Subject: Corded pool robot for next season

Hello,

We make pumps, filters and fittings for private pools, and our dealers keep asking for a cleaning robot. We want a corded one that scrubs and vacuums the floor, the walls and the waterline of pools up to 12 m long and 2.5 m deep. We plan 30,000 a year.

It has to run from our poolside supply, which gives at most 29 V and 150 W. The floating cable is 7 mm thick, with two power and two data cores. The robot itself must be IP68 at pool depth. Expect chlorinated or lightly salted water, strong sun, and 600 hours of running in two-hour cycles.

To fit our carton and the owner's shelf, it should stay within 420 x 410 x 220 mm and weigh no more than 6.5 kg without cable. People will haul it out by one hand, still draining, so the lifting point must take 120 N upward. Dropped in, it should sink upright.

We want at least 10 m a minute of travel and 13 cubic metres of water an hour. It should hold 2 litres of dirt, both leaves and fine sand. The owner must be able to empty it without turning the machine over, and nothing may fall back into the pool when it stops.

Our dealers must be able to change whatever scrubs, rolls or runs in grit with a crosshead screwdriver, leaving the sealed parts shut.

Factory cost should be at most 130 euros, without supply and floating cable. We have our own moulding hall and toolroom, machining, sheet metal and assembly lines. Regular suppliers do castings, extrusions, rubber, foam, springs, textiles, motors and electronics.

Please tell us what you would build.

Regards,
Product management

**Design reasoning**

**Staying on the wall**

The wall decides the layout. A robot cannot lean on a wall by its weight, so the pump has to press it there. If the outlet points out of the top, the jet does that for nothing. At 15 m³/h, 4.2 kg/s leaves a 63 mm bore at 1.34 m/s, which gives about 5.6 N. With foam floats I aim for a weight under water of 3 N.

With the pump 69 mm ahead of the rear axle, two driven wheels there would carry only 5.6 × 196/265 = 4.1 N, and would need a friction coefficient of 3/4.1 = 0.73. A track on each side drives the whole contact and needs 3/5.6 = 0.54. So I take tracks. Their centres are 329 mm apart and the axles 265 mm, short enough to turn by running the sides at different speeds. Wheels of 100 mm with belt and lugs make the length 377 mm, and the side covers make the width 366 mm.

Each track has its own 24 V, 15 W brushed gearmotor. Brushless drives would cost more, so I take brushes here; the supplier still has to show that they last 600 hours. A 12-tooth pinion of module 1.5 drives 52 teeth inside the rear wheel. From 0.6 N m and 160 rpm that gives 2.3 N m after losses and 37 rpm, or 12 m/min at the belt. The pull is 2.3/0.051 = 45 N a side, far beyond what the tracks can grip, so they slip before the motors stall.

The tooth force is 0.6/0.009 = 67 N. By Lewis, 67/(8 × 1.5 × 0.245) is 23 MPa, and twice that in a jam held to 1.2 N m by the current limit. Acetal, yielding near 65 MPa, bears the jam. Its fatigue strength, some 25 MPa, is too near for 5.8 million turns, so the teeth must get wider unless the grade's data show more. The teeth sit 49 mm out from the gearbox's face, which would put over 3 N m of bending on its bearing. An HDPE bush in the chassis wall, 0.4 mm from the teeth, takes that load instead.

The belt is TPU, moulded 1% short and stretched on. With some 30 MPa of stiffness, 0.01 × 30 × 35 × 2.7 is about 28 N in each run, so the model has no tensioner. TPU relaxes, though, and once a fifth is lost, the rated 45 N slackens one run. In a jam the wheel pulls 92 N, more than both runs' preload together. One run then goes slack, and only the 4.5 mm teeth hold it. That needs a test, and before release a spring on the idler or a lower current limit.

A third motor for the brush would add a gearbox, two shaft seals, a cap and a driver, and the cost aim rules that out. I drive the brush from the right front wheel, 48 teeth to 18. The fins run at about 99 rpm, twice the belt's speed at their tips. At 0.3 N m the brush takes 0.8 N m from that wheel. The price is an uneven load on the two sides, and a brush that stops whenever the right track stops.

**One dry box, three wet shafts**

Three separately sealed motors would need three housings and wet wiring between them. One glass-filled PP case holds all motors and the board, and three shafts leave it. Each passes two 8 x 16 x 5 lip seals with grease between. At 2.5 m, 25 kPa on a lid of 114 x 160 mm is about 460 N, and it pushes the lid onto its O-ring. Fourteen screws hold the flange.

The motors are screwed to die-cast aluminium caps, which lead their heat into the water and do not creep under the seal washers. A380 contains copper, so before release these caps must change to a low-copper alloy such as AlSi12, painted black.

The pump is a three-bladed axial impeller directly on a brushless motor. Its annulus of 2,840 mm² with a pitch of 50 mm at 2,800 rpm passes 24 m³/h without slip; I assume a third of slip, and so 15 to 16. The supply gives 150/29 = 5.2 A. The pump is limited to 3.1 A and each drive to under 1 A, which leaves almost nothing over.

The floating cable is clamped at the rear cover by two ribbed halves, whose flange bears under the cover when someone pulls. A slack loop leads to a sealed connector, and a short lead passes a gland into the case. The top can thus be lifted off before the connector is parted.

**Where the dirt goes**

A bag reached from below would mean turning over a wet machine with 2 litres of dirt in it. So the filter lifts out of the top by a bail. Fine mesh alone would clog with leaves, so a coarse basket stands inside a fine one. The inner basket is about 90 mm long, 216 wide and 119 high inside on average, or some 2.2 litres after corners and throat. Water enters through a slot of 30 x 138 mm at 1 m/s. An acetal flap, heavier than water, falls shut over the throat when the pump stops.

Flange, lid rib and rear cover all land on one foam gasket, squeezed from 3 to 2.1 mm. The lid's swing leaves slits that I estimate at 25 mm², under 1% of the inlet.

The lid turns 90° about its rear edge, and its arms run outboard of the filter, since the filter could not pass between narrower ones. The filter leaves 11° forward of upright, so the float tray under the lid is cut to that slope.

**Shapes for 30,000 a year**

That number pays for moulds, so nearly every shape is injection moulded. Chassis, deck, rear cover and lid are ABS with walls of about 2.5 mm; trim and side covers are ASA, because colour fades first. Gears and wheels are acetal and their bushes HDPE, cheaper than ball bearings and untroubled by water. Drafts are 0.6° on ribs and bosses, and most inside corners are rounded. The chassis nose and the ends of the ring gears' teeth keep sharp corners, and still need radii or a stress check. The gasket is die-cut, the floats are steamed foam and the brush tube is sawn pipe.

The handle carries 120 N between screws 166 mm apart, so at most 120 × 166/4 = 4,980 N mm. Its web and rear skin, each some 15 mm high, give about 170 mm³, hence 29 MPa; ABS yields near 40. That factor of 1.4 is too little for a grip that ages in the sun and is jerked upward over someone's feet, so it needs a higher section before release. The model still has this lower grip and the A380 caps. The screws go through the cover into the chassis, so the lift bypasses the cover's own screws.

**Putting it together**

The motor unit is closed and leak-tested first. It drops into the chassis, which already carries the brush; the two pinion bushes line it up, and three screws hold it. Then come connector, top, handle, pinions, wheels and tracks. Side covers, trim and lid snap on, and the filter drops in last. For service the side covers come off, and crosshead screws release wheels, bushes and brush. A 26 mm hole in each rear wheel reaches the pinion.

**Against the brief**

- Size: met, 377 x 366 x 199 mm with the lid shut.
- Mass: met, 5.75 kg.
- Lift of 120 N: not yet met with a safe margin, until the grip has its higher section; the screws' hold in the chassis is to be tested.
- Supply and cable: cores met. Current is 3.1 + 2 x 0.96 + 0.1 for the board, 5.1 of 5.2 A, without the limiters' tolerance; the pump's limit must come down by that.
- Travel: met, 12 m/min.
- Flow: 15 m³/h expected; to be tested, since the slip is assumed.
- Floor, walls and waterline: to be tested. Grip of 0.54 on slimy tile is the risk, and so is air at the grille. If it slips, more foam must cut its weight under water.
- Pool length: to be tested with the cable's drag.
- Dirt: 2.2 litres, met. Leaves and sand, and nothing falling back: to be tested.
- Emptying from above: met.
- Sinking upright: to be tested. I estimate the centre of buoyancy only 5 mm above the centre of mass; if it turns over, foam must move from the sides to the top.
- IP68 at 2.5 m: to be tested.
- 600 hours, pool water and sun: to be tested, above all seals, motor brushes, acetal teeth, cap coating, the motors' heat after two hours and the white ABS, which must become ASA if it turns brittle.
- Dealer service: met for tracks, wheels, brush, gears and bushes, and for the impeller through the hatch, which a coin unlocks.
- 30,000 a year: the processes suit it; moulding and assembly hours are still to be worked out.
- 130 euros: not costed. The shared brush drive, brushed gearmotors, plain bushes, single case and missing tensioner serve it.

design.py (build123d, millimetres) builds the pieces and their assembly, and ends with product, the parts list, where each made piece names the folder of its shop programs. Its other words: bodies: what moves as one, the first standing still; joins: how the copies of a body hold; joints: a tree, each at 0 in the pose drawn; flexible: thin and springy; stops: copies that meet at the end of a range; couples: gears, screws, belts and cables; followers: pushed along until they touch; rolls: how it runs on the floor; springs: their two ends; cables: drawn only; order: each copy with the way it comes from, and how far; show: about six seconds of the product at work; along: threaded on before the wire is fixed; limbs: a latch, tab or flap that bends as part of its piece; yearly: how many are made in a year; spec: the ratings, loads, sizes and flows of such a product; drives: what moves each axis. Part 1 of 4:

FILE: design.py
"""+x is the brush end, -y the robot's right side."""
import math
from functools import cache

from build123d import *


# ---- moulding
WALL = 2.5
DRAFT = 0.6  # degrees, on ribs, bosses and bores
COVE, THIN_COVE, ROOT_R, TIGHT_R = 1.2, 1, 0.7, 0.6  # inside corners: between walls, between thin walls, at the roots of ribs and bosses, and where room is short
SHUT_OFF = 3.5  # degrees, on edges at which the halves of a mould shut on each other
GATE_FLAT = 0.4  # on the rims of deck and rear cover, so that the gate's vestige stays clear of the trim
PILOT_42, PILOT_35, PILOT_29 = 3.5, 2.9, 2.4  # mouths of the holes for thread-forming screws

# ---- running gear
AXLE_X, AXLE_Z = 132.5, 56
WHEEL_R, WHEEL_W, WHEEL_RIBS, RIB_W = 50, 26.5, 33, 2.8
IDLER_X, IDLER_Z, IDLER_R = -87, 112.5, 17.5
TRACK_Y, TRACK_W, TRACK_T = 147, 35, 2.7  # TRACK_Y: its inner edge
LUGS, LUG_H, LUG_FOOT, LUG_TOP, FIRST_LUG = 44, 3.3, 9, 6.4, 15.9
TEETH, TOOTH_H, TOOTH_FOOT, TOOTH_TOP, TOOTH_HALF = 88, 4.5, 4, 2.2, 13
TRACK_FREE = 0.99  # the track's size as moulded: stretched on by 1 %, it has some 30 N in each run
POST_D, POST_END, BUSH_D, IDLER_BUSH_D = 22, 162, 27, 13
SLOT_R0, SLOT_R1, SLOT_ARC, ACCESS_D = 27, 32.5, 44, 26
MODULE, BACKLASH, GEAR_Y, GEAR_W = 1.5, 0.15, 136, 8
TOOTH_ROOT_R = 0.4 * MODULE  # at the roots of pinion and brush gear
PINION_TEETH, REAR_RING, PINION_SHIFT, PINION_ANGLE = 12, 52, 0.3, 53
BRUSH_TEETH, FRONT_RING, BRUSH_ANGLE = 18, 48, -49
PINION_ARM = MODULE * (REAR_RING - PINION_TEETH) / 2
BRUSH_ARM = MODULE * (FRONT_RING - BRUSH_TEETH) / 2
PINION_X, PINION_Z = -AXLE_X + PINION_ARM * math.cos(math.radians(PINION_ANGLE)), AXLE_Z + PINION_ARM * math.sin(math.radians(PINION_ANGLE))
BRUSH_X, BRUSH_Z = AXLE_X + BRUSH_ARM * math.cos(math.radians(BRUSH_ANGLE)), AXLE_Z + BRUSH_ARM * math.sin(math.radians(BRUSH_ANGLE))
BRUSH_R, BRUSH_HALF, FIN_ROWS, FIN_PITCH, FIN_SLIT = 40, 106, 14, 25.5, 5  # the fins bend by 1 on the floor
TUBE_D, TUBE_WALL, TUBE_HALF, JOURNAL_D, SQUARE = 50, 2, 114, 16, 10
HUB_TOP_D, PINION_BUSH_D, PINION_SEAT, BRUSH_BUSH_D, BRUSH_SEAT, BUSH_FLANGE, BUSH_PLAY = 14.1, 18.6, 132.2, 20.6, 133.7, 2, 0.3
BRUSH_BUSH_FLATS = 22.4  # across its flange, which lies beside the ring gear's teeth
PINION_FACE = PINION_SEAT + BUSH_FLANGE + 0.4
BUSHES = ((PINION_X, PINION_Z, PINION_BUSH_D, PINION_SEAT, PINION_ANGLE + 90), (BRUSH_X, BRUSH_Z, BRUSH_BUSH_D, BRUSH_SEAT, BRUSH_ANGLE + 90))  # x, z, outside, seat, way of the key

# ---- upper body; w is the height over the sloping plane of the rim
TILT, RIM_Z = 6.3, 140.3
HALF_L, HALF_W, END_R, CORNER_R = 179, 173, 800, 54
TRIM_CURVE = ((0, 0), (0.5, 9), (12, 18.5), (28, 25.3))  # Bezier points: inward, upward
TRIM_W, TRIM_T, DECK_UNDER, DECK_T, LEDGE_W = 28, 2, 2.4, 2.4, 24.3
CROWN_X, CROWN_Z, CROWN_R, FLANK_SLOPE, EDGE_W, SHOULDER = -52, 199, 2500, 0.85, 27.2, 6
SEAM_X, SEAM_Z, SEAM_GAP = -21.6, 198, 2.4
DECK_SCREWS, COVER_SCREW, SEAT_W = ((41, 156), (152, 100)), (-51, 156), 9
CLIPS = ((158, 80, -1), (-11, 158, -1), (-156, 106, 1))  # x, y, and the way the barb faces
CLIP_W, CLIP_T, BARB, CLIP_SEAT = 7, 2, 0.75, 8
HANDLE_HALF, HANDLE_FRONT, HANDLE_SCREW, EAR_Z, EAR_T = 70, -153, (-163, 83), 159.5, 3.5
GRIP_HALF, GRIP_FRONT, GRIP_Z = 65, -106, 152
PUMP_X, OUTLET_D, CELL_PITCH, CELL_BAR = -63.5, 63, 11.7, 1.3
GRILLE_T = 4.5  # the depth of the bars that guard the impeller
HATCH_HALF_L, HATCH_HALF_W, HATCH_R, HATCH_Z, LOCK_Y, LOCK_D = 35, 55.5, 10, 191, -43.5, 19.6
LOCK_BORE, LOCK_REACH = 15.1, 6.6  # the seat of its friction ring, and from head to lugs
LOCK_LEAD, LOCK_LEAD_ANGLE = 1.6, 20  # that seat's lead-in to ISO 3601-2, whose mouth is wider than the ring
RETAINER_X, RETAINER_Y, RETAINER_Z, RETAINER_D, CABLE_D = -104, 110, 186, 40, 7
RETAINER_EAR, FORK_T, COLLAR, CLAMP_Y, CLAMP_Z, CLAMP_T = 19.5, 2.2, 8, 8.5, -18, 3
SIDE_Y, SIDE_GAP = 180.5, 2.5
SOCKETS = ((66, 85), (72, 38), (-53, 98), (-45, 45))
SOCKET_END, SOCKET_STEP, HOOKS = 150, 140, ((46, 90), (-29, 98))

# ---- lid and latch
HINGE_X, HINGE_Z, HINGE_Y, LID_OPEN = -11, 186.5, 82.5, 90  # the lid turns about its rear edge, on stubs that snap into two posts
KNUCKLE_R, POST_T, POST_TOP, STUB_D, STUB_L, HINGE_PLAY = 4.6, 3.2, HINGE_Z + 5.4, 5, 2, 0.3
ARM_X, ARM_Z, ARM_R, ARM_T, ARM_TIP = -72.5, 184.5, 68, 10, -66
ARM_Y0, ARM_Y1, ARM_SLOT_END = 133.2, 142.4, 51.4  # the arms stand outboard of the filter, which could not pass them otherwise
TOE_X, TOE_Z = -42, 119  # the tip of the toe on each arm
DETENT_X, DETENT_W, DETENT_R, DETENT_Y = 37.4, 20.9, 2.2, 141.1  # it reaches 1 into the way of each arm
DETENT_TIP, DETENT_FLANK = 0.3, 40  # the radius of its tip, and the slope of its cone in degrees
SLOT_Y, FINGER_L, FINGER_T, FINGER_GAP = HALF_W - TRIM_W - 0.1, 15, 2.4, 1.2  # the outer edge of the arm's slot, and the detent's spring in it
SILL_X, SILL_W, REBATE, GASKET_T, GASKET_SQUEEZE = -28.4, 19.9, 2.4, 3, 0.9  # the filter's seat
SILL_SCREW, SILL_Z, SILL_EAR_T, WALL_X, WALL_T, LIP_X, LIP_HALF = (-34.5, 81), 164.2, 3, -27.4, 1.8, -22.9, 113.5
RAMP = ((HINGE_X, 163.5), (-21.8, 174.7))  # where the lid's rib ends, and the rear cover's cheek goes on
SEAL_W = SILL_W + GASKET_T - GASKET_SQUEEZE  # all that lands on the gasket ends here
PANEL_X0, PANEL_X1, PANEL_HALF, PANEL_Z, PANEL_SCREW = -3, 116, 100, 180, (35, 62)
HOOK_HALF, HOOK_SLOT, CATCH_X, CATCH_Z, CATCH_HALF = 15.5, (138.4, 147.2), 139, 143, 11.9
BUTTON_X0, BUTTON_X1, BUTTON_HALF, BUTTON_TRAVEL = 161, 174.2, 24, 3.2
LATCH_Z, LATCH_SCREW, SPRING_Z, SPRING_X = 124.5, (146, 54), 129, 150.2
LIFTER_X, LIFTER_Y, LIFTER_D, LIFTER_Z, LIFTER_H, LIFTER_TRAVEL = 143, 38, 14, 137, 15.5, 5
BUTTON_SPRING, LIFTER_SPRING = (6, 0.5), (9, 0.8)  # outside and wire

# ---- chassis
FLOOR_Z, TUB_HALF, TUB_DRAFT, CHEEK_Y = 17.5, 122, 3, 120.2
TUB_PLAN = ((152, 0, 600), (140, TUB_HALF, 12), (-155, TUB_HALF, 30), (-167, 0, 600), (-155, -TUB_HALF, 30), (140, -TUB_HALF, 12))
TUB_SIDE = ((84, FLOOR_Z, 4), (102, 64, 50), (132, 90, 40), (175, 97), (175, 175), (-185, 175), (-168, FLOOR_Z, 44))
SKIRT_OUT = ((0.6, 0.6, 0), (2.5, 2.2, -6.2), (12, 5.5, -9.5), (26, 9.5, -10.8), (46, 13, -18), (62, 34, -22))  # in from the sides, in from the ends, w
SKIRT_IN = ((4.2, 4.2, 1), (5.2, 4.8, -4.6), (13, 7.6, -7.1), (26.5, 11.8, -8.4), (46.5, 15.3, -15.8), (62, 35, -19.4))
BULGE_Y, BULGE_Z, SHROUD_R, SHROUD_Y = 145.5, 108, 48, 146
INLET_X0, INLET_X1, INLET_HALF = 28, 58, 69
SKIRT_STUDS = [(x, y) for x in (19, 67) for y in (-66, -33, 0, 33, 66)] + [(x, y) for x in (28, 58) for y in (-78.5, 78.5)]
FLAP_L, FLAP_W, FLAP_T, STUD_D, STUD_AT, PORT = 54, 31, 2, 4, 7, (18, 50, 11.5)
FLOOR_FLAPS, FLOOR_FLAP_Y, SIDE_FLAPS, SIDE_FLAP_Z = ((73, -1), (-39, 1)), 103.5, (47, 13), 80
RECESS_X0, RECESS_X1, RECESS_HALF, RECESS_H = -122, -21, 85, 5
RECESS_LUGS, WEEP_SLOTS = (-54, -87), ((-41, 31, 4.5), (-116, 15.5, 3))  # x, y, half the length
INSERT_X0, INSERT_X1, INSERT_Y, INSERT_Z, INSERT_SCREW_Z, INSERT_SEAT = -97, -44, 96, 34, 42, 130
STRIP_SCREW, STRIP_Z = (93, 104), 22

# ---- filter, as seated: floor z, rear x, front x, half width, front and side slope, rear and front corner, wall, w of its top
OUTER = dict(z=29, rear=-3, front=78, half=113, rake=0.405, flare=0.098, r_rear=12, r_front=16, wall=2, top=LEDGE_W)
INNER = dict(z=34.5, rear=4, front=73, half=105, rake=0.385, flare=0.075, r_rear=10, r_front=13, wall=1.8, top=22.5)
BASKET_RIM, REAR_LEAN, MULLION_Y, BAR, MESH_T = (-8, 130.5, 130, 20), 0.012, 54, 8, 0.3
WINDOW_TOP_W, MID_BAR_W = 15, -44.5
LIFT, LIFT_LEAN = 148, 11
THROAT_Z, VALVE_X, VALVE_T, VALVE_OPEN = 47, 63, 1.6, 60
VALVE_HALF, VALVE_TAB_Y, VALVE_TAB_L, VALVE_SHOULDER = 70.4, 62, 4.5, 71.7  # half the flap's width, the place of its stops, and its tabs' reach and outer end
BAIL_X, BAIL_Y, BAIL_T, BAIL_Z, BAIL_RIB = 44.5, 79, 2.6, 155, 11
SPACER_X, FOOT_Z, FOOT_SEAT, WELL = 55.4, 34.2, 32.2, (24.6, 68.1, 85.2)  # the handle's foot, its screw's seat, and the opening in the inner basket's floor

# ---- sealed motor unit
CASE_X0, CASE_X1, CASE_HALF, CASE_Z0, CASE_Z1, CASE_T = -143, -29, 80, 30, 110, 3
FLANGE, FLANGE_T, SCREW_OUT = 11, 4, 6.5
CASE_SCREWS = [(x, y) for x in (CASE_X0 - SCREW_OUT, CASE_X1 + SCREW_OUT) for y in (-60, -20, 20, 60)] + [(x, s * y) for x, y in ((-142.7, 84.3), (-86, CASE_HALF + SCREW_OUT), (-46, CASE_HALF + SCREW_OUT)) for s in (-1, 1)]
MOUNTS = ((-155, 0, 56), (-14.5, -46, 44), (-14.5, 46, 44))  # x, y, and the top of the chassis boss
NECK_Y, CAP_T, PILOT_H = 90, 4, 1.4
SHAFT_D, SHAFT_FLAT, SEAL_D, SEAL_T, SEAL_LEAD = 8, 3, 16, 5, 0.5  # ISO 6194 lip seals, in bores reamed to H8
GEARMOTOR_D, GEARMOTOR_L, DRIVE_SHAFT_L, PINION_Y = 36, 84, 31, 107
PUMP_D, PUMP_L, PUMP_Z, PUMP_SHAFT_L = 57, 66, 127, 33
# the caps: half their side, the bore of their neck, their screws' place, their motor with its screws' circle, first angle and thread, and the height of the seals' boss
DRIVE_CAP = dict(half=25, neck=39, screw=20, motor=GEARMOTOR_D, pcd=28, first=0, thread=3, boss=15)
PUMP_CAP = dict(half=35.5, neck=62, screw=27, motor=PUMP_D, pcd=38, first=45, thread=4, boss=12.4)
IMPELLER_D, IMPELLER_Z, HUB_D, BLADE_PITCH, BLADE_ARC, BLADE_T = 62, 141.5, 15, 50, 100, 2.2
DUCT_Z, DUCT_SCREW_R, DUCT_ANGLES = 143.5, 46.5, (60, 120, 240, 300)
GLAND_X, GLAND_Y, PLUG_X, PLUG_Z, PLUG_D, PLUG_HALF = -58, -62, -128, 129, 20, 36
SLACK_R = 23.5  # of the loop that lets the top be lifted off the connector
FLOAT_X, FLOAT_Y = -58, 105
TOP_FLOAT_X0, TOP_FLOAT_X1, TOP_FLOAT_Z0, TOP_FLOAT_Z1, WING_Z = -104.5, -30.2, 151.5, HATCH_Z - DECK_T - 0.2, 169
BOARD_X, BOARD_Z, BOARD_L, BOARD_W, BOARD_T, BOARD_R, BOARD_HOLE = -86, 41, 94, 132, 1.6, 3, (41, 60)
SUPPLY_AT, PUMP_AT, DRIVE_AT = (20, -52), (26, 46), (-4, 38)  # the plugs, from the board's middle

SLOPE = math.tan(math.radians(TILT))
AXES = {"z": lambda u, v, h: Vector(u, v, h), "y": lambda u, v, h: Vector(u, h, v), "x": lambda u, v, h: Vector(h, u, v)}


# ================================================================ drafted features
def tan(degrees):
    return math.tan(math.radians(degrees))


def polar(r, degrees, u=0, v=0):
    return u + r * math.cos(math.radians(degrees)), v + r * math.sin(math.radians(degrees))


def rect(u0, u1, v0, v1, r=0):
    return [(u0, v0, r), (u1, v0, r), (u1, v1, r), (u0, v1, r)]


def about(u, v, half_u, half_v, r=0):
    return rect(u - half_u, u + half_u, v - half_v, v + half_v, r)


def outline(corners, h, axis="z", inset=0.0):
    """A closed sketch through corners (u, v[, radius]) at h along the axis, set in by inset."""
    points = [Vector(c[0], c[1]) for c in corners]
    hand = math.copysign(1, sum(a.cross(b).Z for a, b in zip(points, points[1:] + points[:1])))
    turns = []
    for k, p in enumerate(points):
        a, b = (p - points[k - 1]).normalized(), (points[(k + 1) % len(points)] - p).normalized()
        bend = math.atan2(a.cross(b).Z, a.dot(b))
        left = (Vector(-a.Y, a.X) + Vector(-b.Y, b.X)).normalized()
        p = p + left * (hand * inset / math.cos(bend / 2))
        r = corners[k][2] if len(corners[k]) > 2 else 0
        r = max(r - inset * hand * math.copysign(1, bend), 0.2) if r else 0
        run = r * math.tan(abs(bend) / 2)
        crest = p + left * math.copysign(r / math.cos(bend / 2) - r, bend)
        turns.append([AXES[axis](q.X, q.Y, h) for q in (p - a * run, crest, p + b * run)])
    edges = []
    for turn, after in zip(turns, turns[1:] + turns[:1]):
        if (turn[2] - turn[0]).length > 1e-6:
            edges.append(Edge.make_three_point_arc(*turn))
        if (after[0] - turn[2]).length > 1e-6:
            edges.append(Edge.make_line(turn[2], after[0]))
    return Wire(edges)


def prism(corners, start, end, draft=DRAFT, axis="z", inset=0.0):
    """The sketch, true to size at start, extruded to end; it narrows by the draft on the way."""
    first = outline(corners, start, axis, inset)
    if not draft:
        return Solid.extrude(Face(first), AXES[axis](0, 0, end - start))
    return Solid.make_loft([first, outline(corners, end, axis, inset + abs(end - start) * tan(draft))], ruled=True)


def spindle(corners, parting, low, high, axis="z", draft=1):
    """An extrusion with draft both ways from its parting."""
    return prism(corners, parting, low, draft, axis).fuse(prism(corners, parting, high, draft, axis))


def peg(u, v, d, start, end, draft=DRAFT, axis="z"):
    """A round boss or hole, d across at start; it narrows by the draft toward end."""
    length = abs(end - start)
    plane = Plane(AXES[axis](u, v, start), z_dir=AXES[axis](0, 0, end - start))
    return Solid.make_cone(d / 2, d / 2 - length * tan(draft), length, plane) if draft else Solid.make_cylinder(d / 2, length, plane)


def block(x0, x1, y0, y1, z0, z1):
    return Solid.make_box(x1 - x0, y1 - y0, z1 - z0, Plane((x0, y0, z0)))


def turned(profile):
    """A section (r, z[, radius]) revolved about z."""
    return Solid.revolve(Face(outline(profile, 0, "y")), 360, Axis.Z)


def bar(a, b, width):
    """The corners of a rib from a to b."""
    side = Vector(a[1] - b[1], b[0] - a[0]).normalized() * (width / 2)
    return [(p[0] + s * side.X, p[1] + s * side.Y) for p, s in ((a, 1), (a, -1), (b, -1), (b, 1))]


def pair(*shapes):
    """The features on the left side, and their mirror images on the right."""
    solids = [s for shape in shapes for s in shape.solids()]
    return solids + [s.mirror(Plane.XZ) for s in solids]


def within(limit, *shapes):
    """What lies of each feature inside the limit."""
    return [s for shape in shapes for s in shape.intersect(limit).solids()]


def inside_corners(part, where=lambda x, y, z: True):
    """The edges at which two faces of a body meet in a sharp inside corner; where picks among them by their middles, with y as on the left side."""
    sides, corners = {}, []
    for face in part.faces():
        for edge in face.edges():
            sides.setdefault(edge, []).append(face)
    for edge, faces in sides.items():
        at = edge.position_at(0.5)
        if len(faces) == 2 and where(at.X, abs(at.Y), at.Z):
            a, b = (face.normal_at(at) for face in faces)
            if a.get_angle(b) > 35 and a.cross(b).dot(edge.tangent_at(0.5)) < 0:
                corners.append(edge)
    return corners


def hull_runs(circles):
    """The straight runs round circles (x, z, r), anticlockwise: the angle of each run's outward normal."""
    return [math.degrees(math.atan2(b[1] - a[1], b[0] - a[0]) - math.acos((a[2] - b[2]) / math.dist(a[:2], b[:2]))) for a, b in zip(circles, circles[1:] + circles[:1])]


def belt_line(grow, y, size=1.0):
    """The track's way round rear wheel, front wheel and idler, grow outside of their rims; at a lesser size it keeps its lower run."""
    low = AXLE_Z - WHEEL_R
    circles = [(x * size, low + (z - low) * size, r * size + grow) for x, z, r in ((-AXLE_X, AXLE_Z, WHEEL_R), (AXLE_X, AXLE_Z, WHEEL_R), (IDLER_X, IDLER_Z, IDLER_R))]
    normals, edges = hull_runs(circles), []
    on = lambda c, angle: AXES["y"](*polar(c[2], angle, *c[:2]), y)
    for k, a in enumerate(circles):
        b, start = circles[(k + 1) % 3], normals[k]
        wrap = (normals[(k + 1) % 3] - start) % 360
        edges += [Edge.make_line(on(a, start), on(b, start)), Edge.make_three_point_arc(*(on(b, start + wrap * f) for f in (0, 0.5, 1)))]
    return Wire(edges)


def gear_outline(teeth, root, tip, z, shift=0.0, thicker=0.0, gaps=False):
    """Involute teeth of 20 degrees with rounded roots, the first on +x; or the gaps of a ring gear, each ending in a full round beyond tip."""
    pitch = MODULE * teeth / 2
    base, involute = pitch * math.cos(math.radians(20)), lambda a: math.tan(a) - a
    at_pitch = (MODULE * (math.pi / 2 + 2 * shift * tan(20)) + thicker) / (2 * pitch) + involute(math.radians(20))
    half = lambda r: math.degrees(at_pitch - involute(math.acos(min(base / r, 1))))
    low = max(root, base)
    radii, edges = (low, (low + tip) / 2, tip), []
    for k in range(teeth):
        spot = lambda r, side, n=k: Vector(*polar(r, 360 * n / teeth + side * half(r)), z)
        if low > root:
            edges.append(Edge.make_line(spot(root, -1), spot(low, -1)))
        flank = Edge.make_three_point_arc(*(spot(r, -1) for r in radii))
        crest = Edge.make_tangent_arc(spot(tip, -1), flank.tangent_at(1), spot(tip, 1)) if gaps else Edge.make_line(spot(tip, -1), spot(tip, 1))
        edges += [flank, crest, Edge.make_three_point_arc(*(spot(r, 1) for r in radii[::-1]))]
        if low > root:
            edges.append(Edge.make_line(spot(low, 1), spot(root, 1)))
        edges.append(Edge.make_line(spot(root, 1), spot(root, -1, k + 1)))
    wire = Wire(edges)
    if gaps:
        return wire
    face = Face(wire)
    return face.fillet_2d(TOOTH_ROOT_R, [v for v in face.vertices() if math.hypot(v.X, v.Y) < root + 0.1]).outer_wire()


# ================================================================ the skin
def rim(x, w=0.0):
    return RIM_Z - SLOPE * x + w


def slab(w0, w1):
    """All between two planes that slope with the rim."""
    return prism([(-260, rim(-260, w0)), (260, rim(260, w0)), (260, rim(260, w1)), (-260, rim(-260, w1))], -260, 260, 0, "y")


def ring(inset, w, end_inset=None):
    """The body's outline, set in from sides and ends, w over the rim."""
    ends = inset if end_inset is None else end_inset
    half, r, big = HALF_W - inset, CORNER_R - (inset + ends) / 2 + max(inset - 40, 0), END_R - ends
    far, joint = HALF_L - END_R, math.degrees(math.asin((half - r) / (big - r)))
    centre = polar(big - r, joint, far, 0)
    corner = [polar(r, a, *centre) for a in (joint, (joint + 90) / 2, 90)]
    spot = lambda p, sx, sy: Vector(sx * p[0], sy * p[1], rim(sx * p[0], w))
    edges = []
    for s in (1, -1):
        edges += [Edge.make_three_point_arc(spot(corner[0], s, -s), spot((far + big, 0), s, s), spot(corner[0], s, s)),
                  Edge.make_three_point_arc(*(spot(p, s, s) for p in corner)),
                  Edge.make_line(spot(corner[2], s, s), spot(corner[2], -s, s)),
                  Edge.make_three_point_arc(*(spot(p, -s, s) for p in corner[::-1]))]
    return Wire(edges)


def hoop(inset, w0, w1):
    """An upright, drafted body on the outline."""
    return Solid.make_loft([ring(inset, w0), ring(inset + (w1 - w0) * tan(DRAFT), w1)], ruled=True)


@cache
def skin(under, foot=0.0, top=1.0):
    """The rounded shoulder that runs all round the body, so far under the trim's face."""
    p, rings = [Vector(*q) for q in TRIM_CURVE], [ring(under + foot * tan(2), foot)]
    for t in (0.14, 0.28, 0.42, 0.56, 0.7, 0.85, top):
        at = p[0] * (1 - t) ** 3 + p[1] * (3 * t * (1 - t) ** 2) + p[2] * (3 * t * t * (1 - t)) + p[3] * t ** 3
        way = ((p[1] - p[0]) * (1 - t) ** 2 + (p[2] - p[1]) * (2 * t * (1 - t)) + (p[3] - p[2]) * t * t).normalized()
        rings.append(ring(at.X + under * way.Y, at.Y - under * way.X))
    return Solid.make_loft(rings)


def dome_z(x, y):
    """The height of lid and rear cover: a long crown that blends into sloping flanks."""
    run = x - CROWN_X
    crown = CROWN_Z - run * run * (0.0013 - 1.1e-6 * run) - y * y / (2 * CROWN_R)
    far, side = HALF_L - END_R, HALF_W - CORNER_R
    u, v = math.hypot(abs(x) - far, min(abs(y), side)) - (END_R - CORNER_R), abs(y) - side
    inside = CORNER_R - TRIM_W - (math.hypot(max(u, 0), max(v, 0)) + min(max(u, v), 0))
    flank = rim(x, EDGE_W) + FLANK_SLOPE * inside
    return (crown + flank - math.hypot(crown - flank, SHOULDER)) / 2


@cache
def dome(under):
    """All that lies under the face of lid and rear cover, from so far inside it."""
    def spot(x, y):
        normal = Vector(dome_z(x - 2, y) - dome_z(x + 2, y), dome_z(x, y - 2) - dome_z(x, y + 2), 4).normalized()
        return Vector(x, y, dome_z(x, y)) - normal * under
    xs = [-160, -152, -144, -135, -125, -113, -100, -80, -55, -28, 0, 28, 55, 80, 100, 113, 125, 135, 144, 152, 160]
    ys = [-154, -146, -138, -130, -122, -114, -106, -96, -82, -60, -30, 0, 30, 60, 82, 96, 106, 114, 122, 130, 138, 146, 154]
    return Solid.extrude(Face.make_surface_from_array_of_points([[spot(x, y) for x in xs] for y in ys], tol=0.03, min_deg=3, max_deg=3), (0, 0, -90))


def behind_seam(ahead=0.0):
    """All that lies behind the joint of rear cover and lid, which is square to the rim."""
    x = lambda z: SEAM_X + ahead + SLOPE * (z - SEAM_Z)
    return prism([(-260, 60), (x(60), 60), (x(260), 260), (-260, 260)], -260, 260, 0, "y")


def tub_y(z):
    return TUB_HALF + (z - FLOOR_Z) * tan(TUB_DRAFT)


# ================================================================ chassis
@cache
def tub(under):
    """The chassis' outer body, or what lies so far under its face."""
    out = under / WALL
    skirt = [[a + (b - a) * out for a, b in zip(p, q)] for p, q in zip(SKIRT_OUT, SKIRT_IN)]
    with BuildPart() as body:
        add(prism(TUB_PLAN, FLOOR_Z - 1, 170, -TUB_DRAFT, inset=under + tan(TUB_DRAFT)))
        add(prism(TUB_SIDE, -150, 150, 0, "y", under), mode=Mode.INTERSECT)
        add(slab(-3, 80), mode=Mode.SUBTRACT)
        # the flare that carries the rim, and a bulge each side in which the lid's arms swing
        add(Solid.make_loft([ring(side, w, ends) for side, ends, w in skirt], ruled=True))
        bulge = [(-116, rim(-116, -6)), (-52, BULGE_Z), (137, BULGE_Z), (138.5, rim(138.5, -6))]
        if under:
            add(pair(*within(prism(rect(-130, 150, 100, BULGE_Y - under - 0.3), BULGE_Z, 160, -1), prism(bulge, 110, 150, 0, "y", under))))
        else:
            add(pair(prism(bulge, BULGE_Y, 110, -1, "y")))
        # flutes under the handle's bosses, and the recess of the ribbed floor
        add(pair(peg(*HANDLE_SCREW, 8 + 2 * under, 141 + under, 20, -1)), mode=Mode.SUBTRACT)
        add(prism(rect(RECESS_X0, RECESS_X1, -RECESS_HALF, RECESS_HALF, 5), FLOOR_Z + RECESS_H + under, FLOOR_Z - 1, -3, inset=-under), mode=Mode.SUBTRACT)
    return body.part


def wheel_post():
    """The rear one: a ribbed tube round a screw boss, scalloped on the side of the gear and slotted for the bush's key; its gussets run on under the ring gear to shroud and tub"""
    x, root, reach, spot = -AXLE_X, CHEEK_Y + 1, SHROUD_R - 1.5, lambda r, a: polar(r, PINION_ANGLE + a, -AXLE_X, AXLE_Z)
    under_wheel = across(x, 0, AXLE_Z, 1) * turned([(0, root - 1), (SHROUD_R, root - 1), (SHROUD_R, GEAR_Y - 2), (33, GEAR_Y - 2), (16, TRACK_Y + 0.6), (0, TRACK_Y + 0.6)])
    with BuildPart() as post:
        add(peg(x, AXLE_Z, POST_D, POST_END, root, -DRAFT, "y"))
        add(peg(x, AXLE_Z, POST_D - 4, POST_END + 1, root - 1, axis="y"), mode=Mode.SUBTRACT)
        add(peg(x, AXLE_Z, 8.2, POST_END, root, -DRAFT, "y"))
        add([prism(bar(spot(3.5, a), spot(9.6, a), 1.6), POST_END - 2, root, -DRAFT, "y") for a in (-140, -75, 75, 140)])
        add(within(under_wheel, *(prism(bar(spot(10.2, a), spot(reach, a), 2), TRACK_Y + 1, root, -DRAFT, "y") for a in (-140, -75, 75, 140, 180))))
        add(peg(*spot(BRUSH_ARM, 0), 32.4, POST_END + 1, root - 1, axis="y"), mode=Mode.SUBTRACT)
        add(prism(bar(spot(4, 0), spot(reach, 0), 2), PINION_SEAT - 0.5, root, -DRAFT, "y"))  # it ties in the gear's boss
        add(peg(x, AXLE_Z, 2 * SHROUD_R - 1, root, CHEEK_Y + 2.4, 0, "y"))  # its foot lies in the cheek
        fillet(inside_corners(post.part), ROOT_R)
        add(prism(bar(spot(7, 180), spot(13, 180), 3), POST_END + 1, POST_END - 8, axis="y"), mode=Mode.SUBTRACT)
    return post.part


def floor_ribs():
    """The cross and the two long ribs in the floor's recess, on the skin that they stand on."""
    ribs = [bar((RECESS_X0, s * (RECESS_HALF - 1)), (RECESS_X1, -s * (RECESS_HALF - 1)), 1.7) for s in (1, -1)] + [rect(RECESS_X0 - 1, RECESS_X1 + 1, y - 0.85, y + 0.85) for y in (-12.5, 12.5)]
    roof = FLOOR_Z + RECESS_H
    with BuildPart() as grid:
        add(prism(rect(RECESS_X0 - 4, RECESS_X1 + 4, -RECESS_HALF - 4, RECESS_HALF + 4), roof, roof + 1, 0))
        add([prism(r, FLOOR_Z + 0.3, roof + 0.5, -1) for r in ribs])
        fillet(inside_corners(grid.part), ROOT_R)
        add(prism(rect(RECESS_X0, RECESS_X1, -RECESS_HALF, RECESS_HALF, 5), FLOOR_Z, roof + 2, 0, inset=-1), mode=Mode.INTERSECT)
    return grid.part


def cheek_cove():
    """The round in the corner of cheek and floor, which runs on up the arch over the brush."""
    with BuildPart() as cove:
        add(prism(TUB_SIDE, CHEEK_Y - 4, CHEEK_Y + 1, 0, "y"))
        add(prism([(CHEEK_Y, 6), (CHEEK_Y + 1, 6), (CHEEK_Y + 1, 190), (CHEEK_Y - 184 * tan(DRAFT), 190)], -200, 200, 0, "x"))
        fillet(inside_corners(cove.part, lambda x, y, z: z < 100), COVE)
        add(block(-128, 141, CHEEK_Y - 3, CHEEK_Y + 0.5, 10, 100), mode=Mode.INTERSECT)
    return cove.part


def floor_ports():
    return [rect(*sorted((x + way * PORT[0], x + way * PORT[1])), FLOOR_FLAP_Y - PORT[2], FLOOR_FLAP_Y + PORT[2], 2) for x, way in FLOOR_FLAPS]


def insert_opening():
    return prism(rect(INSERT_X0, INSERT_X1, 0, INSERT_Z, 2), INSERT_Y, SHROUD_Y + 1, -DRAFT, "y")


@cache
def make_chassis():
    stadium = rect(-AXLE_X - SHROUD_R, AXLE_X + SHROUD_R, AXLE_Z - SHROUD_R, AXLE_Z + SHROUD_R, SHROUD_R)
    inside, root = FLOOR_Z + WALL, CHEEK_Y + 1
    with BuildPart() as side:
        # the cheek, and on it the shroud that keeps hair out of the gears
        add(prism(stadium, SHROUD_Y, CHEEK_Y - 2, -DRAFT, "y"))
        add(prism(stadium, SHROUD_Y + 1, CHEEK_Y + 2.4, axis="y", inset=2.1), mode=Mode.SUBTRACT)
        fillet(inside_corners(side.part), COVE)
        add(prism(rect(-140, 118, 70, 120), CHEEK_Y + 2.4, SHROUD_Y + 1, -1, "y"), mode=Mode.SUBTRACT)
        add(prism(rect(-220, 220, -CHEEK_Y, CHEEK_Y), 6, 120), mode=Mode.SUBTRACT)
        # the front wheel's post is like the rear one, turned to its own gear
        to_front = across(AXLE_X, 0, AXLE_Z, 1, BRUSH_ANGLE) * across(-AXLE_X, 0, AXLE_Z, 1, PINION_ANGLE).inverse()
        add([cheek_cove(), wheel_post(), to_front * wheel_post()])
        add([peg(x, z, d + 4.6, seat, root, -DRAFT, "y") for x, z, d, seat, _ in BUSHES])
        add(tub(WALL), mode=Mode.SUBTRACT)
    with BuildPart() as chassis:
        add(tub(0))
        add(pair(peg(*STRIP_SCREW, 7.4, STRIP_Z, 56, -DRAFT)))
        add(tub(WALL), mode=Mode.SUBTRACT)
        fillet(inside_corners(chassis.part, lambda x, y, z: x < 129 or not 102 < z < 108), COVE)  # all but the two steps of the nose
        add(pair(side.part))
        # on each side: the shroud's ribs, the idler's post, sockets and clip frames for the side cover, and the insert's boss
        outside = [prism(rect(x - 1, x + 1, 9, 24), SHROUD_Y - 2, root, -DRAFT, "y") for x in (-30, 10, 50, 88)] + [peg(IDLER_X, IDLER_Z, 8.6, POST_END, tub_y(IDLER_Z) - 1, -DRAFT, "y")]
        outside += [peg(x, z, 15, SOCKET_END, tub_y(z) - 1, -DRAFT, "y") for x, z in SOCKETS] + [prism(about(x, z - 0.8, 9.5, 5), tub_y(z) + 2.5, tub_y(z) - 1, -DRAFT, "y") for x, z in HOOKS]
        add(pair(*outside, peg((INSERT_X0 + INSERT_X1) / 2, INSERT_SCREW_Z, 7.4, INSERT_SEAT, root, -DRAFT, "y")))
        fillet(inside_corners(chassis.part, lambda x, y, z: y > CHEEK_Y + 2 and abs(x) < 100 and math.hypot(abs(x) - AXLE_X, z - AXLE_Z) > SHROUD_R), ROOT_R)  # between the wheels
        add(pair(*(prism(bar(polar(9, a, IDLER_X, IDLER_Z), polar(-9, a, IDLER_X, IDLER_Z), 2), TRACK_Y + 0.6, tub_y(IDLER_Z) - 1, -DRAFT, "y") for a in (15, 105))))  # the idler's gussets
        # ribs, lugs and weep slots of the floor, and the ring round the sprue
        add([floor_ribs()] + pair(*(prism(rect(x - 1.5, x + 1.5, RECESS_HALF - 6, RECESS_HALF + 1), FLOOR_Z + 3, FLOOR_Z + RECESS_H + 1, -1) for x in RECESS_LUGS)))
        add(pair(*(prism(about(x, y, half, 0.8), FLOOR_Z + RECESS_H - 0.1, inside + RECESS_H + 0.5, 0) for x, y, half in WEEP_SLOTS)), mode=Mode.SUBTRACT)
        add(peg(-1, 0, 11, FLOOR_Z - 1, FLOOR_Z + 0.6, 0).cut(peg(-1, 0, 8, FLOOR_Z - 2, FLOOR_Z + 1, 0)), mode=Mode.SUBTRACT)
        # the collar on which the filter stands, and the ribs that guide it there
        add(prism(rect(INLET_X0, INLET_X1, -INLET_HALF, INLET_HALF, 1), OUTER["z"], inside - 1, -DRAFT, inset=-2.2))
        nose = lambda z: (OUTER["front"] + 0.5 + OUTER["rake"] * (z - OUTER["z"]), z)
        add(pair(*within(tub(1), *within(prism(rect(60, 120, 26, 28), 70, 10, -DRAFT), prism([nose(19), (110, 19), (110, 62), nose(62)], 20, 35, 0, "y")))))
        add(pair(*within(tub(1), prism(rect(30.6, 32.4, 116.8, 130), 60, inside - 1, -DRAFT)), prism(rect(-10, -3.6, 26, 28), 40, inside - 1, -DRAFT)))
        # bosses for deck, rear cover, handle and motor unit
        seats = [(x, y, rim(x, SEAT_W - DECK_T)) for x, y in (*DECK_SCREWS, COVER_SCREW)] + [(*HANDLE_SCREW, EAR_Z - DECK_T)]
        depths = (12.5, 22, 12.5, 14.3)  # each is cored down to the wall under it
        clip = tub(1).fuse(hoop(4, -2, 14))
        add(pair(*within(clip, *(peg(x, y, 8.4, z, z - 30, -DRAFT) for x, y, z in seats))))
        add(within(tub(1), *(peg(x, y, 8.4, z, FLOOR_Z, -DRAFT) for x, y, z in MOUNTS)))
        fillet(inside_corners(chassis.part, lambda x, y, z: inside - 0.1 < z < 100 and (y < 40 or 52 < y < 110) and not RECESS_X0 - 5 < x < -11), ROOT_R)  # collar, guide ribs and rear boss
        add(pair(*(peg(x, y, PILOT_42, z + 1, z - deep) for (x, y, z), deep in zip(seats, depths))) + [peg(x, y, PILOT_42, z + 1, z - 24) for x, y, z in MOUNTS], mode=Mode.SUBTRACT)
        # through the floor: inlet, drain ports and stud holes
        add([prism(rect(INLET_X0, INLET_X1, -INLET_HALF, INLET_HALF, 1), FLOOR_Z - 1, OUTER["z"] + 1)] + [peg(x, y, STUD_D + 0.2, FLOOR_Z - 1, inside + 0.5, 0) for x, y in SKIRT_STUDS]
            + pair(*(prism(port, FLOOR_Z - 1, inside + 0.5, 0) for port in floor_ports()), peg(*STRIP_SCREW, PILOT_35, STRIP_Z - 1, STRIP_Z + 19),
                   *(peg(x + way * STUD_AT, FLOOR_FLAP_Y + s * STUD_AT, STUD_D + 0.2, FLOOR_Z - 1, inside + 0.5, 0) for x, way in FLOOR_FLAPS for s in (1, -1))), mode=Mode.SUBTRACT)
        # through and into the sides: seats and keyways for the bushes, drain ports, clip windows, sockets and screw holes
        holes = [insert_opening()] + [peg(x, z, d + BUSH_PLAY, seat, CHEEK_Y - 2, axis="y").fuse(peg(x, z, d + 1.3, seat, seat - 0.6, 45, "y")) for x, z, d, seat, _ in BUSHES]
        holes += [prism(bar((x, z), polar(d / 2 + 3.5, key, x, z), 2.7), seat + 1, seat - 4.5, axis="y") for x, z, d, seat, key in BUSHES]
        holes += [prism(rect(x - PORT[2], x + PORT[2], SIDE_FLAP_Z - PORT[1], SIDE_FLAP_Z - PORT[0], 2), CHEEK_Y - 1, 127, -DRAFT, "y") for x in SIDE_FLAPS]
        holes += [peg(x + s * STUD_AT, SIDE_FLAP_Z - STUD_AT, STUD_D + 0.3, CHEEK_Y, 128, 0, "y") for x in SIDE_FLAPS for s in (1, -1)]
        holes += [prism(rect(x - 6, x + 6, z - 2.4, z + 0.6), tub_y(z) - 4, 132, -DRAFT, "y") for x, z in HOOKS]
        holes += [peg(x, z, 10.8, SOCKET_STEP, SOCKET_END + 1, -DRAFT, "y").fuse(peg(x, z, 9, SOCKET_STEP, tub_y(z) + 0.5, axis="y")) for x, z in SOCKETS]
        holes += [peg(x, z, PILOT_42 + 0.1, POST_END + 1, POST_END - 38, axis="y") for x, z in ((AXLE_X, AXLE_Z), (-AXLE_X, AXLE_Z), (IDLER_X, IDLER_Z))]
        holes += [peg((INSERT_X0 + INSERT_X1) / 2, INSERT_SCREW_Z, PILOT_35, INSERT_SEAT + 1, INSERT_SEAT - 7.8, axis="y")]
        add(pair(*holes), mode=Mode.SUBTRACT)
    return chassis.part


def stud(u, v):
    """A pull-through plug: its shank spans the wall, and its head spreads behind it."""
    return Pos(u, v) * turned([(0, -0.5), (STUD_D / 2, -0.5), (STUD_D / 2, WALL), (2.8, WALL), (2.8, WALL + 0.8), (1.4, WALL + 2.6), (0, WALL + 2.6)])


def make_drain_flap():
    with BuildPart() as flap:
        with BuildSketch():
            with Locations((FLAP_L / 2, 0)):
                RectangleRounded(FLAP_L, FLAP_W, 6)
        extrude(amount=-FLAP_T)
        with Locations((2 * STUD_AT, 0, -FLAP_T)):  # the groove at which it bends
            Box(3, FLAP_W, 1.8, mode=Mode.SUBTRACT)
        add([stud(STUD_AT, s * STUD_AT) for s in (1, -1)])
    return flap.part


def make_inlet_skirt():
    with BuildPart() as skirt:
        add(prism(rect(13, 73, -86, 86, 2), 0, -2, 0))
        add(prism(rect(INLET_X0, INLET_X1, -INLET_HALF, INLET_HALF, 1), 1, -3, 0), mode=Mode.SUBTRACT)
        # slit lips before and behind the slot, and one across each end
        add([prism(about(x, 26.5 * k, 1.1, 12.6), -1, -11, 2) for x in (23, 63) for k in (-2, -1, 0, 1, 2)] + pair(prism(rect(16, 70, 72.5, 74.7), -1, -11, 2)))
        add([stud(x, y) for x, y in SKIRT_STUDS])
    return skirt.part


def under_insert():
    """All that lies under the hood's lower edge, which rises inward"""
    y, z = INSERT_SEAT + 2.3, FLOOR_Z - 0.4
    return prism([(y + 10, 0), (y + 10, z - 10 * tan(SHUT_OFF)), (y - 50, z + 50 * tan(SHUT_OFF)), (y - 50, 0)], -40, 40, 0, "x")


def make_insert():
    """The grey hood that closes the opening ahead of each rear wheel."""
    half = (INSERT_X1 - INSERT_X0) / 2 - 0.3
    with BuildPart() as hood:
        add(prism(rect(-half, half, FLOOR_Z - 3, INSERT_Z - 0.3, 1.8), INSERT_Y + 0.3, INSERT_SEAT + 2.3, -DRAFT, "y"))
        add(prism(rect(-half + 2, half - 2, FLOOR_Z - 5, INSERT_Z - 2.3), INSERT_Y + 2.3, INSERT_SEAT + 3, -DRAFT, "y"), mode=Mode.SUBTRACT)
        add(prism([(-15, INSERT_Z - 1), (15, INSERT_Z - 1), (15, 48, 11), (-15, 48, 11)], INSERT_SEAT, INSERT_SEAT + 2.3, 0, "y"))
        fillet(inside_corners(hood.part), THIN_COVE)
        add([under_insert(), peg(0, INSERT_SCREW_Z, 3.8, INSERT_SEAT - 1, INSERT_SEAT + 3, 0, "y")], mode=Mode.SUBTRACT)
    return hood.part


def make_brush_strip():
    x, y = STRIP_SCREW
    with BuildPart() as strip:
        add(prism([(x + 8, -y - 6, 5), (x + 8, y + 6, 5), (x - 5, y + 6, 5), (x - 5, y - 6, 3), (x + 1, y - 12, 3), (x + 1, 12 - y, 3), (x - 5, 6 - y, 3), (x - 5, -y - 6, 5)], 0, -WALL, 0))
        add(prism(rect(x + 5.3, x + 7.5, 2 - y, y - 2), -1, -13, 1))
        add(pair(peg(x, y, 3.8, 1, -3, 0)), mode=Mode.SUBTRACT)
    return strip.part


# ================================================================ deck, rear cover and trim
def screw_well(x, y):
    """A sunk seat for a screw: its wall, and what is cut from it."""
    z = rim(x, SEAT_W)
    return peg(x, y, 13.4, z - DECK_T, z + 25, -DRAFT), peg(x, y, 9, z, z + 25, -DRAFT).fuse(peg(x, y, 4.6, z + 1, z - 3, 0))


def clip_pocket(x, y, way):
    """A sunk slot for one of the trim's clips: its wall, and what is cut from it."""
    z, room = rim(x, CLIP_SEAT), about(x, y, 3.4, CLIP_W / 2 + 1.5, 1)
    slot = about(x - way * (BARB + 0.1), y, CLIP_T / 2 + 0.1, CLIP_W / 2 + 0.3)
    return prism(room, z - 2, z + 25, -DRAFT, inset=-2), prism(room, z, z + 25, -DRAFT).fuse(prism(slot, z + 1, z - 3, 0))


def button_plan():
    x0, x1 = BUTTON_X0 - BUTTON_TRAVEL, BUTTON_X1 - 0.2  # its front end is the stop against which the spring holds the button
    return rect(x0, x1, -BUTTON_HALF, BUTTON_HALF, (BUTTON_X1 - BUTTON_X0) / 2)


def button_hole(play):
    return prism(button_plan(), LATCH_Z - 4, 160, inset=-play)


def bay(grow, ahead=0.0, rear=-60):
    """The filter's flange in plan, so much larger, and drawn out to the rear."""
    _, x1, half, r = BASKET_RIM
    return [(rear, -half - grow), (x1 + grow + ahead, -half - grow, r + grow), (x1 + grow + ahead, half + grow, r + grow), (rear, half + grow)]


def rebate(grow=0.0, rear=-60):
    """Flange and lid rib sink into it; its front has room for the rib's swing."""
    return bay(REBATE + grow, 0.8, rear)


def filter_way():
    """The opening in ledge and gasket."""
    x0, x1, half, r = BASKET_RIM
    return [(x0 + 2.8, 3.3 - half, r - 7.3), (x1 - 3.3, 3.3 - half, r - 3.3), (x1 - 3.3, half - 3.3, r - 3.3), (x0 + 2.8, half - 3.3, r - 7.3)]


def arm_slot(x0=-60, x1=ARM_SLOT_END, width=SLOT_Y - BASKET_RIM[2] - REBATE):
    return rect(x0, x1, BASKET_RIM[2] + REBATE, BASKET_RIM[2] + REBATE + width)


def post_front():
    """The front edge of a hinge post, which leans with the way of the filter's flange."""
    x = BASKET_RIM[0] - 0.7
    return [(x - 0.2, rim(x, SILL_W - DECK_T)), (x, rim(x, LEDGE_W + 1)), (HINGE_X + KNUCKLE_R + 0.5, POST_TOP, KNUCKLE_R + 0.1)]


def post_window(grow=0.0):
    """A notch in the sill under that edge, which narrows to the post's width at the hinge; the gasket bridges it."""
    return prism(rect(BASKET_RIM[0] - 1.4, 0, HINGE_Y - POST_T - 2, HINGE_Y + 2), HINGE_Z - 29, HINGE_Z + 0.7, SHUT_OFF, inset=-grow)


def gate_flat():
    """What is taken off the right-hand rim."""
    return Pos(0, 0, RIM_Z) * Rot(0, TILT, 0) * prism(rect(-200, 200, -200, DECK_UNDER + GATE_FLAT - HALF_W), -0.5, 6, -1)

def hinge_post():
    """It springs aside for the lid's stub, which a bevel leads in; its foot spreads to the rear, under the swing of the lid's edge."""
    top, rear, y = POST_TOP, HINGE_X - KNUCKLE_R, HINGE_Y
    side = post_front() + [(rear, top, KNUCKLE_R - 0.4), (rear - 0.3, HINGE_Z - 13), (SILL_X + 4, rim(SILL_X + 4, SILL_W)), (SILL_X + 4.1, rim(SILL_X, SILL_W - 1))]
    bevel = prism([(y + 0.1, top - 2), (y - STUB_L, top + 0.1), (y + 0.1, top + 0.1)], -20, 0, 0, "x")
    with BuildPart() as post:
        add(prism(side, y - 6, y + 2, 0, "y"))
        add(prism(rect(-30, 0, y - POST_T, y), HINGE_Z - 29, top + 1, inset=-29 * tan(DRAFT)), mode=Mode.INTERSECT)
        add([bevel, peg(HINGE_X, HINGE_Z, STUB_D + 0.25, y - 6, y + 2, 0, "y")], mode=Mode.SUBTRACT)
    return post.part


def detent():
    """A conical nose on a finger in the edge of each slot; the open lid's arm has sprung past it and rests on it."""
    length = SLOT_Y + FINGER_T - DETENT_Y + 0.5
    return across(DETENT_X, DETENT_Y, rim(DETENT_X, DETENT_W), 1) * turned([(0, 0), (DETENT_TIP, 0), (DETENT_R, (DETENT_R - DETENT_TIP) * tan(DETENT_FLANK)), (DETENT_R, length), (0, length)])


def finger_slit():
    root, tip, y = DETENT_X - FINGER_L, DETENT_X + DETENT_R + 0.4, SLOT_Y + FINGER_T
    return prism([(root, y, 0.5), (tip, y), (tip, SLOT_Y - 1), (tip + FINGER_GAP, SLOT_Y - 1), (tip + FINGER_GAP, y + FINGER_GAP), (root, y + FINGER_GAP, 0.5)], 152, 165, 0)


@cache
def make_deck():
    wells = [screw_well(*p) for p in DECK_SCREWS] + [clip_pocket(*c) for c in CLIPS[:2]]
    (x, y), side, under_sill = SILL_SCREW, BASKET_RIM[2] + REBATE, SILL_W - DECK_T
    with BuildPart() as deck:
        add([skin(DECK_UNDER), hoop(TRIM_W + 0.4, 18, LEDGE_W)])
        add([skin(DECK_UNDER + DECK_T, -1, 1.06), behind_seam(0.3), gate_flat()], mode=Mode.SUBTRACT)
        # the filter's seat: a ledge all round in a rebate
        add(within(slab(under_sill, LEDGE_W - 1), prism(rebate(2, SILL_X), 135, 175, -DRAFT)))
        fillet(inside_corners(deck.part, lambda x, y, z: z < rim(x, LEDGE_W - 1.6) and x > SEAM_X), COVE)
        # underneath: wells, the lifters' guides, the latch plate's bosses, the ribs that hold the button down, and a channel for its spring
        below = pair(*(wall for wall, _ in wells), peg(LIFTER_X, LIFTER_Y, LIFTER_D + 4.2, LIFTER_Z + 2, 155, -DRAFT), peg(*LATCH_SCREW, 7.2, LATCH_Z, 155, -DRAFT),
                     prism(rect(143, 155, 17.3, 18.9), 134.3, 155, -DRAFT), prism(rect(SPRING_X - 1, 156, 3.4, 4.8), LATCH_Z + 0.3, 155, -DRAFT))
        below += [prism(rect(SPRING_X - 1, 156, -0.7, 0.7), SPRING_Z + 3.2, 155, -DRAFT), prism(rect(SPRING_X - 1.8, SPRING_X - 0.05, -4.8, 4.8), LATCH_Z + 0.3, 155, -DRAFT)]
        add(within(skin(DECK_UNDER + 1, -1, 1.03), *below))
        fillet(inside_corners(deck.part, lambda x, y, z: z < rim(x, LEDGE_W - 1.6) and x > 0 and y > 48), ROOT_R)
        # under the ledge: a rib along each slot and one across the sill
        ribs = [rect(SILL_X + 0.4, ARM_SLOT_END + 8, side - 2, side - 0.3), rect(-18.5, -16.7, -1, side - 1)]
        add(pair(*within(slab(9, under_sill + 1), *(prism(r, 142, 170, -DRAFT) for r in ribs))))
        fillet(inside_corners(deck.part, lambda x, y, z: SILL_X + 1 < x < ARM_SLOT_END and y < side - 1), ROOT_R)
        add(within(slab(SILL_W, 60), prism(rebate(), 140, 180, -DRAFT)), mode=Mode.SUBTRACT)
        fillet(inside_corners(deck.part, lambda x, y, z: abs(z - rim(x, SILL_W)) < 0.01 and x > SEAM_X and y < side + 0.5), ROOT_R)
        # the seat is open at the catch and at the lid's arms
        add([prism(filter_way(), 140, 180, -DRAFT), *pair(post_window(), prism(arm_slot(), 150, 180, 0), prism(arm_slot(x1=ARM_SLOT_END + 7, width=2.5), 150, 180, 0)),
             *within(slab(0, LEDGE_W - DECK_T + 0.05), prism(about(CATCH_X, 0, 6.3, 21), 130, 160, 0))], mode=Mode.SUBTRACT)
        # a bridge ties the sill to each side of the deck; ribbed ears take the rear cover's screws
        ribs = [rect(x - 3.8, -9.5, y + s * 5.4 - 0.8, y + s * 5.4 + 0.8) for s in (1, -1)]
        add(pair(*within(slab(9, under_sill + 1), *(prism(r, 142, 170, -DRAFT) for r in ribs)), *within(skin(DECK_UNDER + 1, -1, 1.03), *within(slab(15, SILL_W), prism(rect(-24.7, -22, side - 1, 160), 155, 170, -DRAFT))),
                 prism(rect(x - 4.2, SILL_X - 0.2, y - 6.6, y + 6.6), SILL_Z - SILL_EAR_T, SILL_Z, 0), prism(rect(x - 4.2, SILL_X + 1, y - 6.6, y + 6.6), SILL_Z - SILL_EAR_T, rim(SILL_X, SILL_W - 0.3), 0),
                 hinge_post(), *within(skin(DECK_UNDER + 0.2), detent())))
        guides = [peg(LIFTER_X, LIFTER_Y, LIFTER_D + 0.5, LIFTER_Z, 160), peg(LIFTER_X, LIFTER_Y, LIFTER_D + 1.6, LIFTER_Z + 2, LIFTER_Z + 2.7, 45)]
        add(pair(*(cut for _, cut in wells), *guides, finger_slit(), peg(*LATCH_SCREW, PILOT_35, LATCH_Z - 1, LATCH_Z + 20), peg(x, y, 3.8, SILL_Z + 1, SILL_Z - 4, 0))
            + [button_hole(0.25), prism(rect(*HOOK_SLOT, -HOOK_HALF - 1, HOOK_HALF + 1, 1), 143, 160, 0)], mode=Mode.SUBTRACT)
    return deck.part


def gasket_outlines():
    """In the flat: its edge, the way for the filter, and a window for each hinge post."""
    posts = [rect(SILL_X + 3.3, BASKET_RIM[0] - 0.3, *sorted((s * (HINGE_Y + 0.5), s * (HINGE_Y - POST_T - 0.5)))) for s in (1, -1)]
    return [[(round(c[0] / math.cos(math.radians(TILT)), 1), *c[1:]) for c in corners] for corners in (bay(REBATE - 0.3, rear=SILL_X), filter_way(), *posts)]


def make_filter_gasket():
    """Soft, self-adhesive EPDM foam. The filter's flange, the lid's rib and the rear cover's wall all land on it, so that water reaches the pump only through the mesh."""
    edge, *holes = gasket_outlines()
    with BuildPart() as gasket:
        add(prism(edge, 0, GASKET_T, 0))
        add([prism(hole, -1, GASKET_T + 1, 0) for hole in holes], mode=Mode.SUBTRACT)
    return gasket.part


def grip(grow=0.0):
    """The scoop for the fingers under the handle."""
    floor = outline(rect(-157, GRIP_FRONT - 14, 3 - GRIP_HALF, GRIP_HALF - 3, 10), GRIP_Z - grow, inset=-grow)
    knee = outline(rect(-160.5, GRIP_FRONT - 6, 1 - GRIP_HALF, GRIP_HALF - 1, 12), GRIP_Z + 6 - grow / 2, inset=-grow)
    return Solid.make_loft([floor, knee, outline(rect(-164, GRIP_FRONT, -GRIP_HALF, GRIP_HALF, 13), 202, inset=-grow)], ruled=True)


def handle_bed(grow=0.0):
    return prism(rect(-168, HANDLE_FRONT + 0.5, -90, 90, 3), EAR_Z - grow, 200, -DRAFT, inset=-grow)


def hatch_plan():
    return about(PUMP_X, 0, HATCH_HALF_L, HATCH_HALF_W, HATCH_R)


@cache
def cover_body(under):
    """Shoulder and dome as one body, so far under the face of the rear cover."""
    with BuildPart() as body:
        add(within(hoop(TRIM_W + 0.4 + under, 15, 70), dome(under)))
        add(skin(DECK_UNDER + under, -1 if under else 0, 1 + under / 40))
    return body.part


def retainer_screws():
    return [(RETAINER_X + s * RETAINER_EAR, RETAINER_Y + s * RETAINER_EAR) for s in (1, -1)]


def cheek_side():
    (x0, z0), (x1, z1) = RAMP
    return [(WALL_X, z0 - 1), (x0 + 0.5, z0 - 1), (x1 - 0.45, z1), (x1 - 1.9, z1 + 3), (x1 - 2, z1 + 10), (WALL_X, z1 + 10)]


@cache
def make_rear_cover():
    wells = [screw_well(*COVER_SCREW), clip_pocket(*CLIPS[2])]
    limit, collar = cover_body(1).cut(slab(-5, 0.3)).fuse(hoop(7, -20, 2)), RETAINER_Z - COLLAR
    (x, y), side = SILL_SCREW, BASKET_RIM[2] + REBATE - 0.3
    with BuildPart() as cover:
        add(cover_body(0))
        add(behind_seam(), mode=Mode.INTERSECT)
        add([cover_body(DECK_T), gate_flat()], mode=Mode.SUBTRACT)
        # a wall on the gasket parts the room over the filter from the pump; the walls of the finger scoop, the hatch's recess and the handle's bed
        add(within(dome(1), *within(slab(SEAL_W, 80), prism(about(WALL_X, 0, WALL_T / 2, side), 160, 200, -DRAFT))))
        add(within(limit, grip(DECK_T), prism(hatch_plan(), HATCH_Z - DECK_T, 205, -DRAFT, inset=-DECK_T).cut(block(WALL_X, 0, -70, 70, 180, 210))))
        fillet(inside_corners(cover.part, lambda x, y, z: x > PUMP_X - HATCH_HALF_L - 5 and y < side + 1), COVE)
        add(within(limit, handle_bed(DECK_T)))
        fillet(inside_corners(cover.part, lambda x, y, z: x > -168 and z > EAR_Z), ROOT_R)
        # the wells, and the cable retainer's collar and bosses
        add(within(limit, *pair(*(wall for wall, _ in wells)), peg(RETAINER_X, RETAINER_Y, RETAINER_D + 5.4, collar, 205, -DRAFT), *(peg(u, v, 6.4, collar, 205, -DRAFT) for u, v in retainer_screws()),
                   *(prism(bar((RETAINER_X, RETAINER_Y), at, 2.4), collar, 205, -DRAFT) for at in retainer_screws())))
        fillet(inside_corners(cover.part, lambda x, y, z: y > 95 or x > -140), ROOT_R)
        # the cheeks of that wall meet the lid's rib, and two screws tie it to the deck's sill
        ties = pair(*within(prism(cheek_side(), 120, 140, 0, "y"), prism(rect(WALL_X, 0, side - WALL_T, side), 160, 200, -DRAFT)), prism(rect(x, WALL_X, y - 0.8, y + 0.8), 160, 200, -DRAFT))
        add(within(dome(1), *within(slab(SEAL_W, 80), *ties), *pair(peg(x, y, 7, SILL_Z, 200, -DRAFT))))
        add([grip(), prism(hatch_plan(), HATCH_Z, 205, -DRAFT), *pair(*(cut for _, cut in wells))], mode=Mode.SUBTRACT)
        fillet(inside_corners(cover.part, lambda x, y, z: abs(z - GRIP_Z) < 0.01), COVE)
        fillet(inside_corners(cover.part, lambda x, y, z: abs(z - HATCH_Z) < 0.01), ROOT_R)
        add([peg(RETAINER_X, RETAINER_Y, RETAINER_D + 0.6, collar - 1, 205), peg(RETAINER_X, RETAINER_Y, RETAINER_D + 1.8, collar - 0.1, collar + 0.7, 45)], mode=Mode.SUBTRACT)
        add(handle_bed(), mode=Mode.SUBTRACT)
        fillet(inside_corners(cover.part, lambda x, y, z: abs(z - EAR_Z) < 0.01 and x < HANDLE_FRONT + 1), TIGHT_R)  # the handle stands close
        add([peg(PUMP_X, 0, OUTLET_D + 1, HATCH_Z + 1, HATCH_Z - 3, 0), *(peg(u, v, PILOT_29, collar - 1, collar + 8) for u, v in retainer_screws()),
             *pair(peg(*HANDLE_SCREW, 4.6, EAR_Z + 1, EAR_Z - 3, 0), peg(x, y, PILOT_35, SILL_Z - 1, SILL_Z + 28)), prism(about(PUMP_X, HATCH_HALF_W + 2, 10.5, 2.4), HATCH_Z - 3, HATCH_Z + 2.4)], mode=Mode.SUBTRACT)
        # the keyhole of the turn lock, and a notch to pry the hatch up
        add([peg(PUMP_X, LOCK_Y, 9.6, HATCH_Z + 1, HATCH_Z - 3, 0), prism(about(PUMP_X, LOCK_Y, 2.4, 7.6), HATCH_Z + 1, HATCH_Z - 3, 0), prism(about(PUMP_X + 20, -HATCH_HALF_W, 4.5, 1.5, 1.2), HATCH_Z + 5.2, 205, -DRAFT)], mode=Mode.SUBTRACT)
    return cover.part


def clip_notch(x, y, way, reach=1.0):
    z, face = rim(x, CLIP_SEAT), x + way * (CLIP_T / 2 - BARB)
    return block(*sorted((face, face + way * (BARB + reach))), y - CLIP_W / 2 - 1, y + CLIP_W / 2 + 1, z - 2.05, z + 0.1)


@cache
def make_trim():
    with BuildPart() as trim:
        add([skin(0, 0.3, 1.04), *within(skin(-0.6, 1.5), prism(button_plan(), 120, 160, 3, inset=-4.2))])  # with a low bezel round the button
        add(skin(TRIM_T, -1, 1.1), mode=Mode.SUBTRACT)
        add([hoop(TRIM_W - 0.1, 12, 40), prism(rect(-200, -120, -HANDLE_HALF - 0.7, HANDLE_HALF + 0.7), 150, 200), button_hole(0.8)], mode=Mode.SUBTRACT)
        # six clips, each with a lead-in and a notch for the floor of its pocket
        for x, y, way in CLIPS:
            tip = rim(x, CLIP_SEAT - 5.5)
            lead = prism([(x - way * 0.1, tip - 0.1), (x + way * 1.2, tip + 3), (x + way * 1.2, tip - 0.1)], y - CLIP_W, y + CLIP_W, 0, "y")
            add(pair(*within(skin(1, -1, 1.03), prism(about(x, y, CLIP_T / 2, CLIP_W / 2), tip, tip + 30, -DRAFT).cut(lead, clip_notch(x, y, way)))))
    return trim.part


@cache
def behind_end_walls(half):
    """The handle's shell is open there; the walls' rear edges lean."""
    return prism(rect(-210, -166.8, -half, half), EAR_Z - 5, 200, SHUT_OFF)


def finger_way():
    return prism([(6 - HANDLE_HALF, 150), (HANDLE_HALF - 6, 150), (HANDLE_HALF - 9, 173, 5), (9 - HANDLE_HALF, 173, 5)], -160, -140, 0, "x")
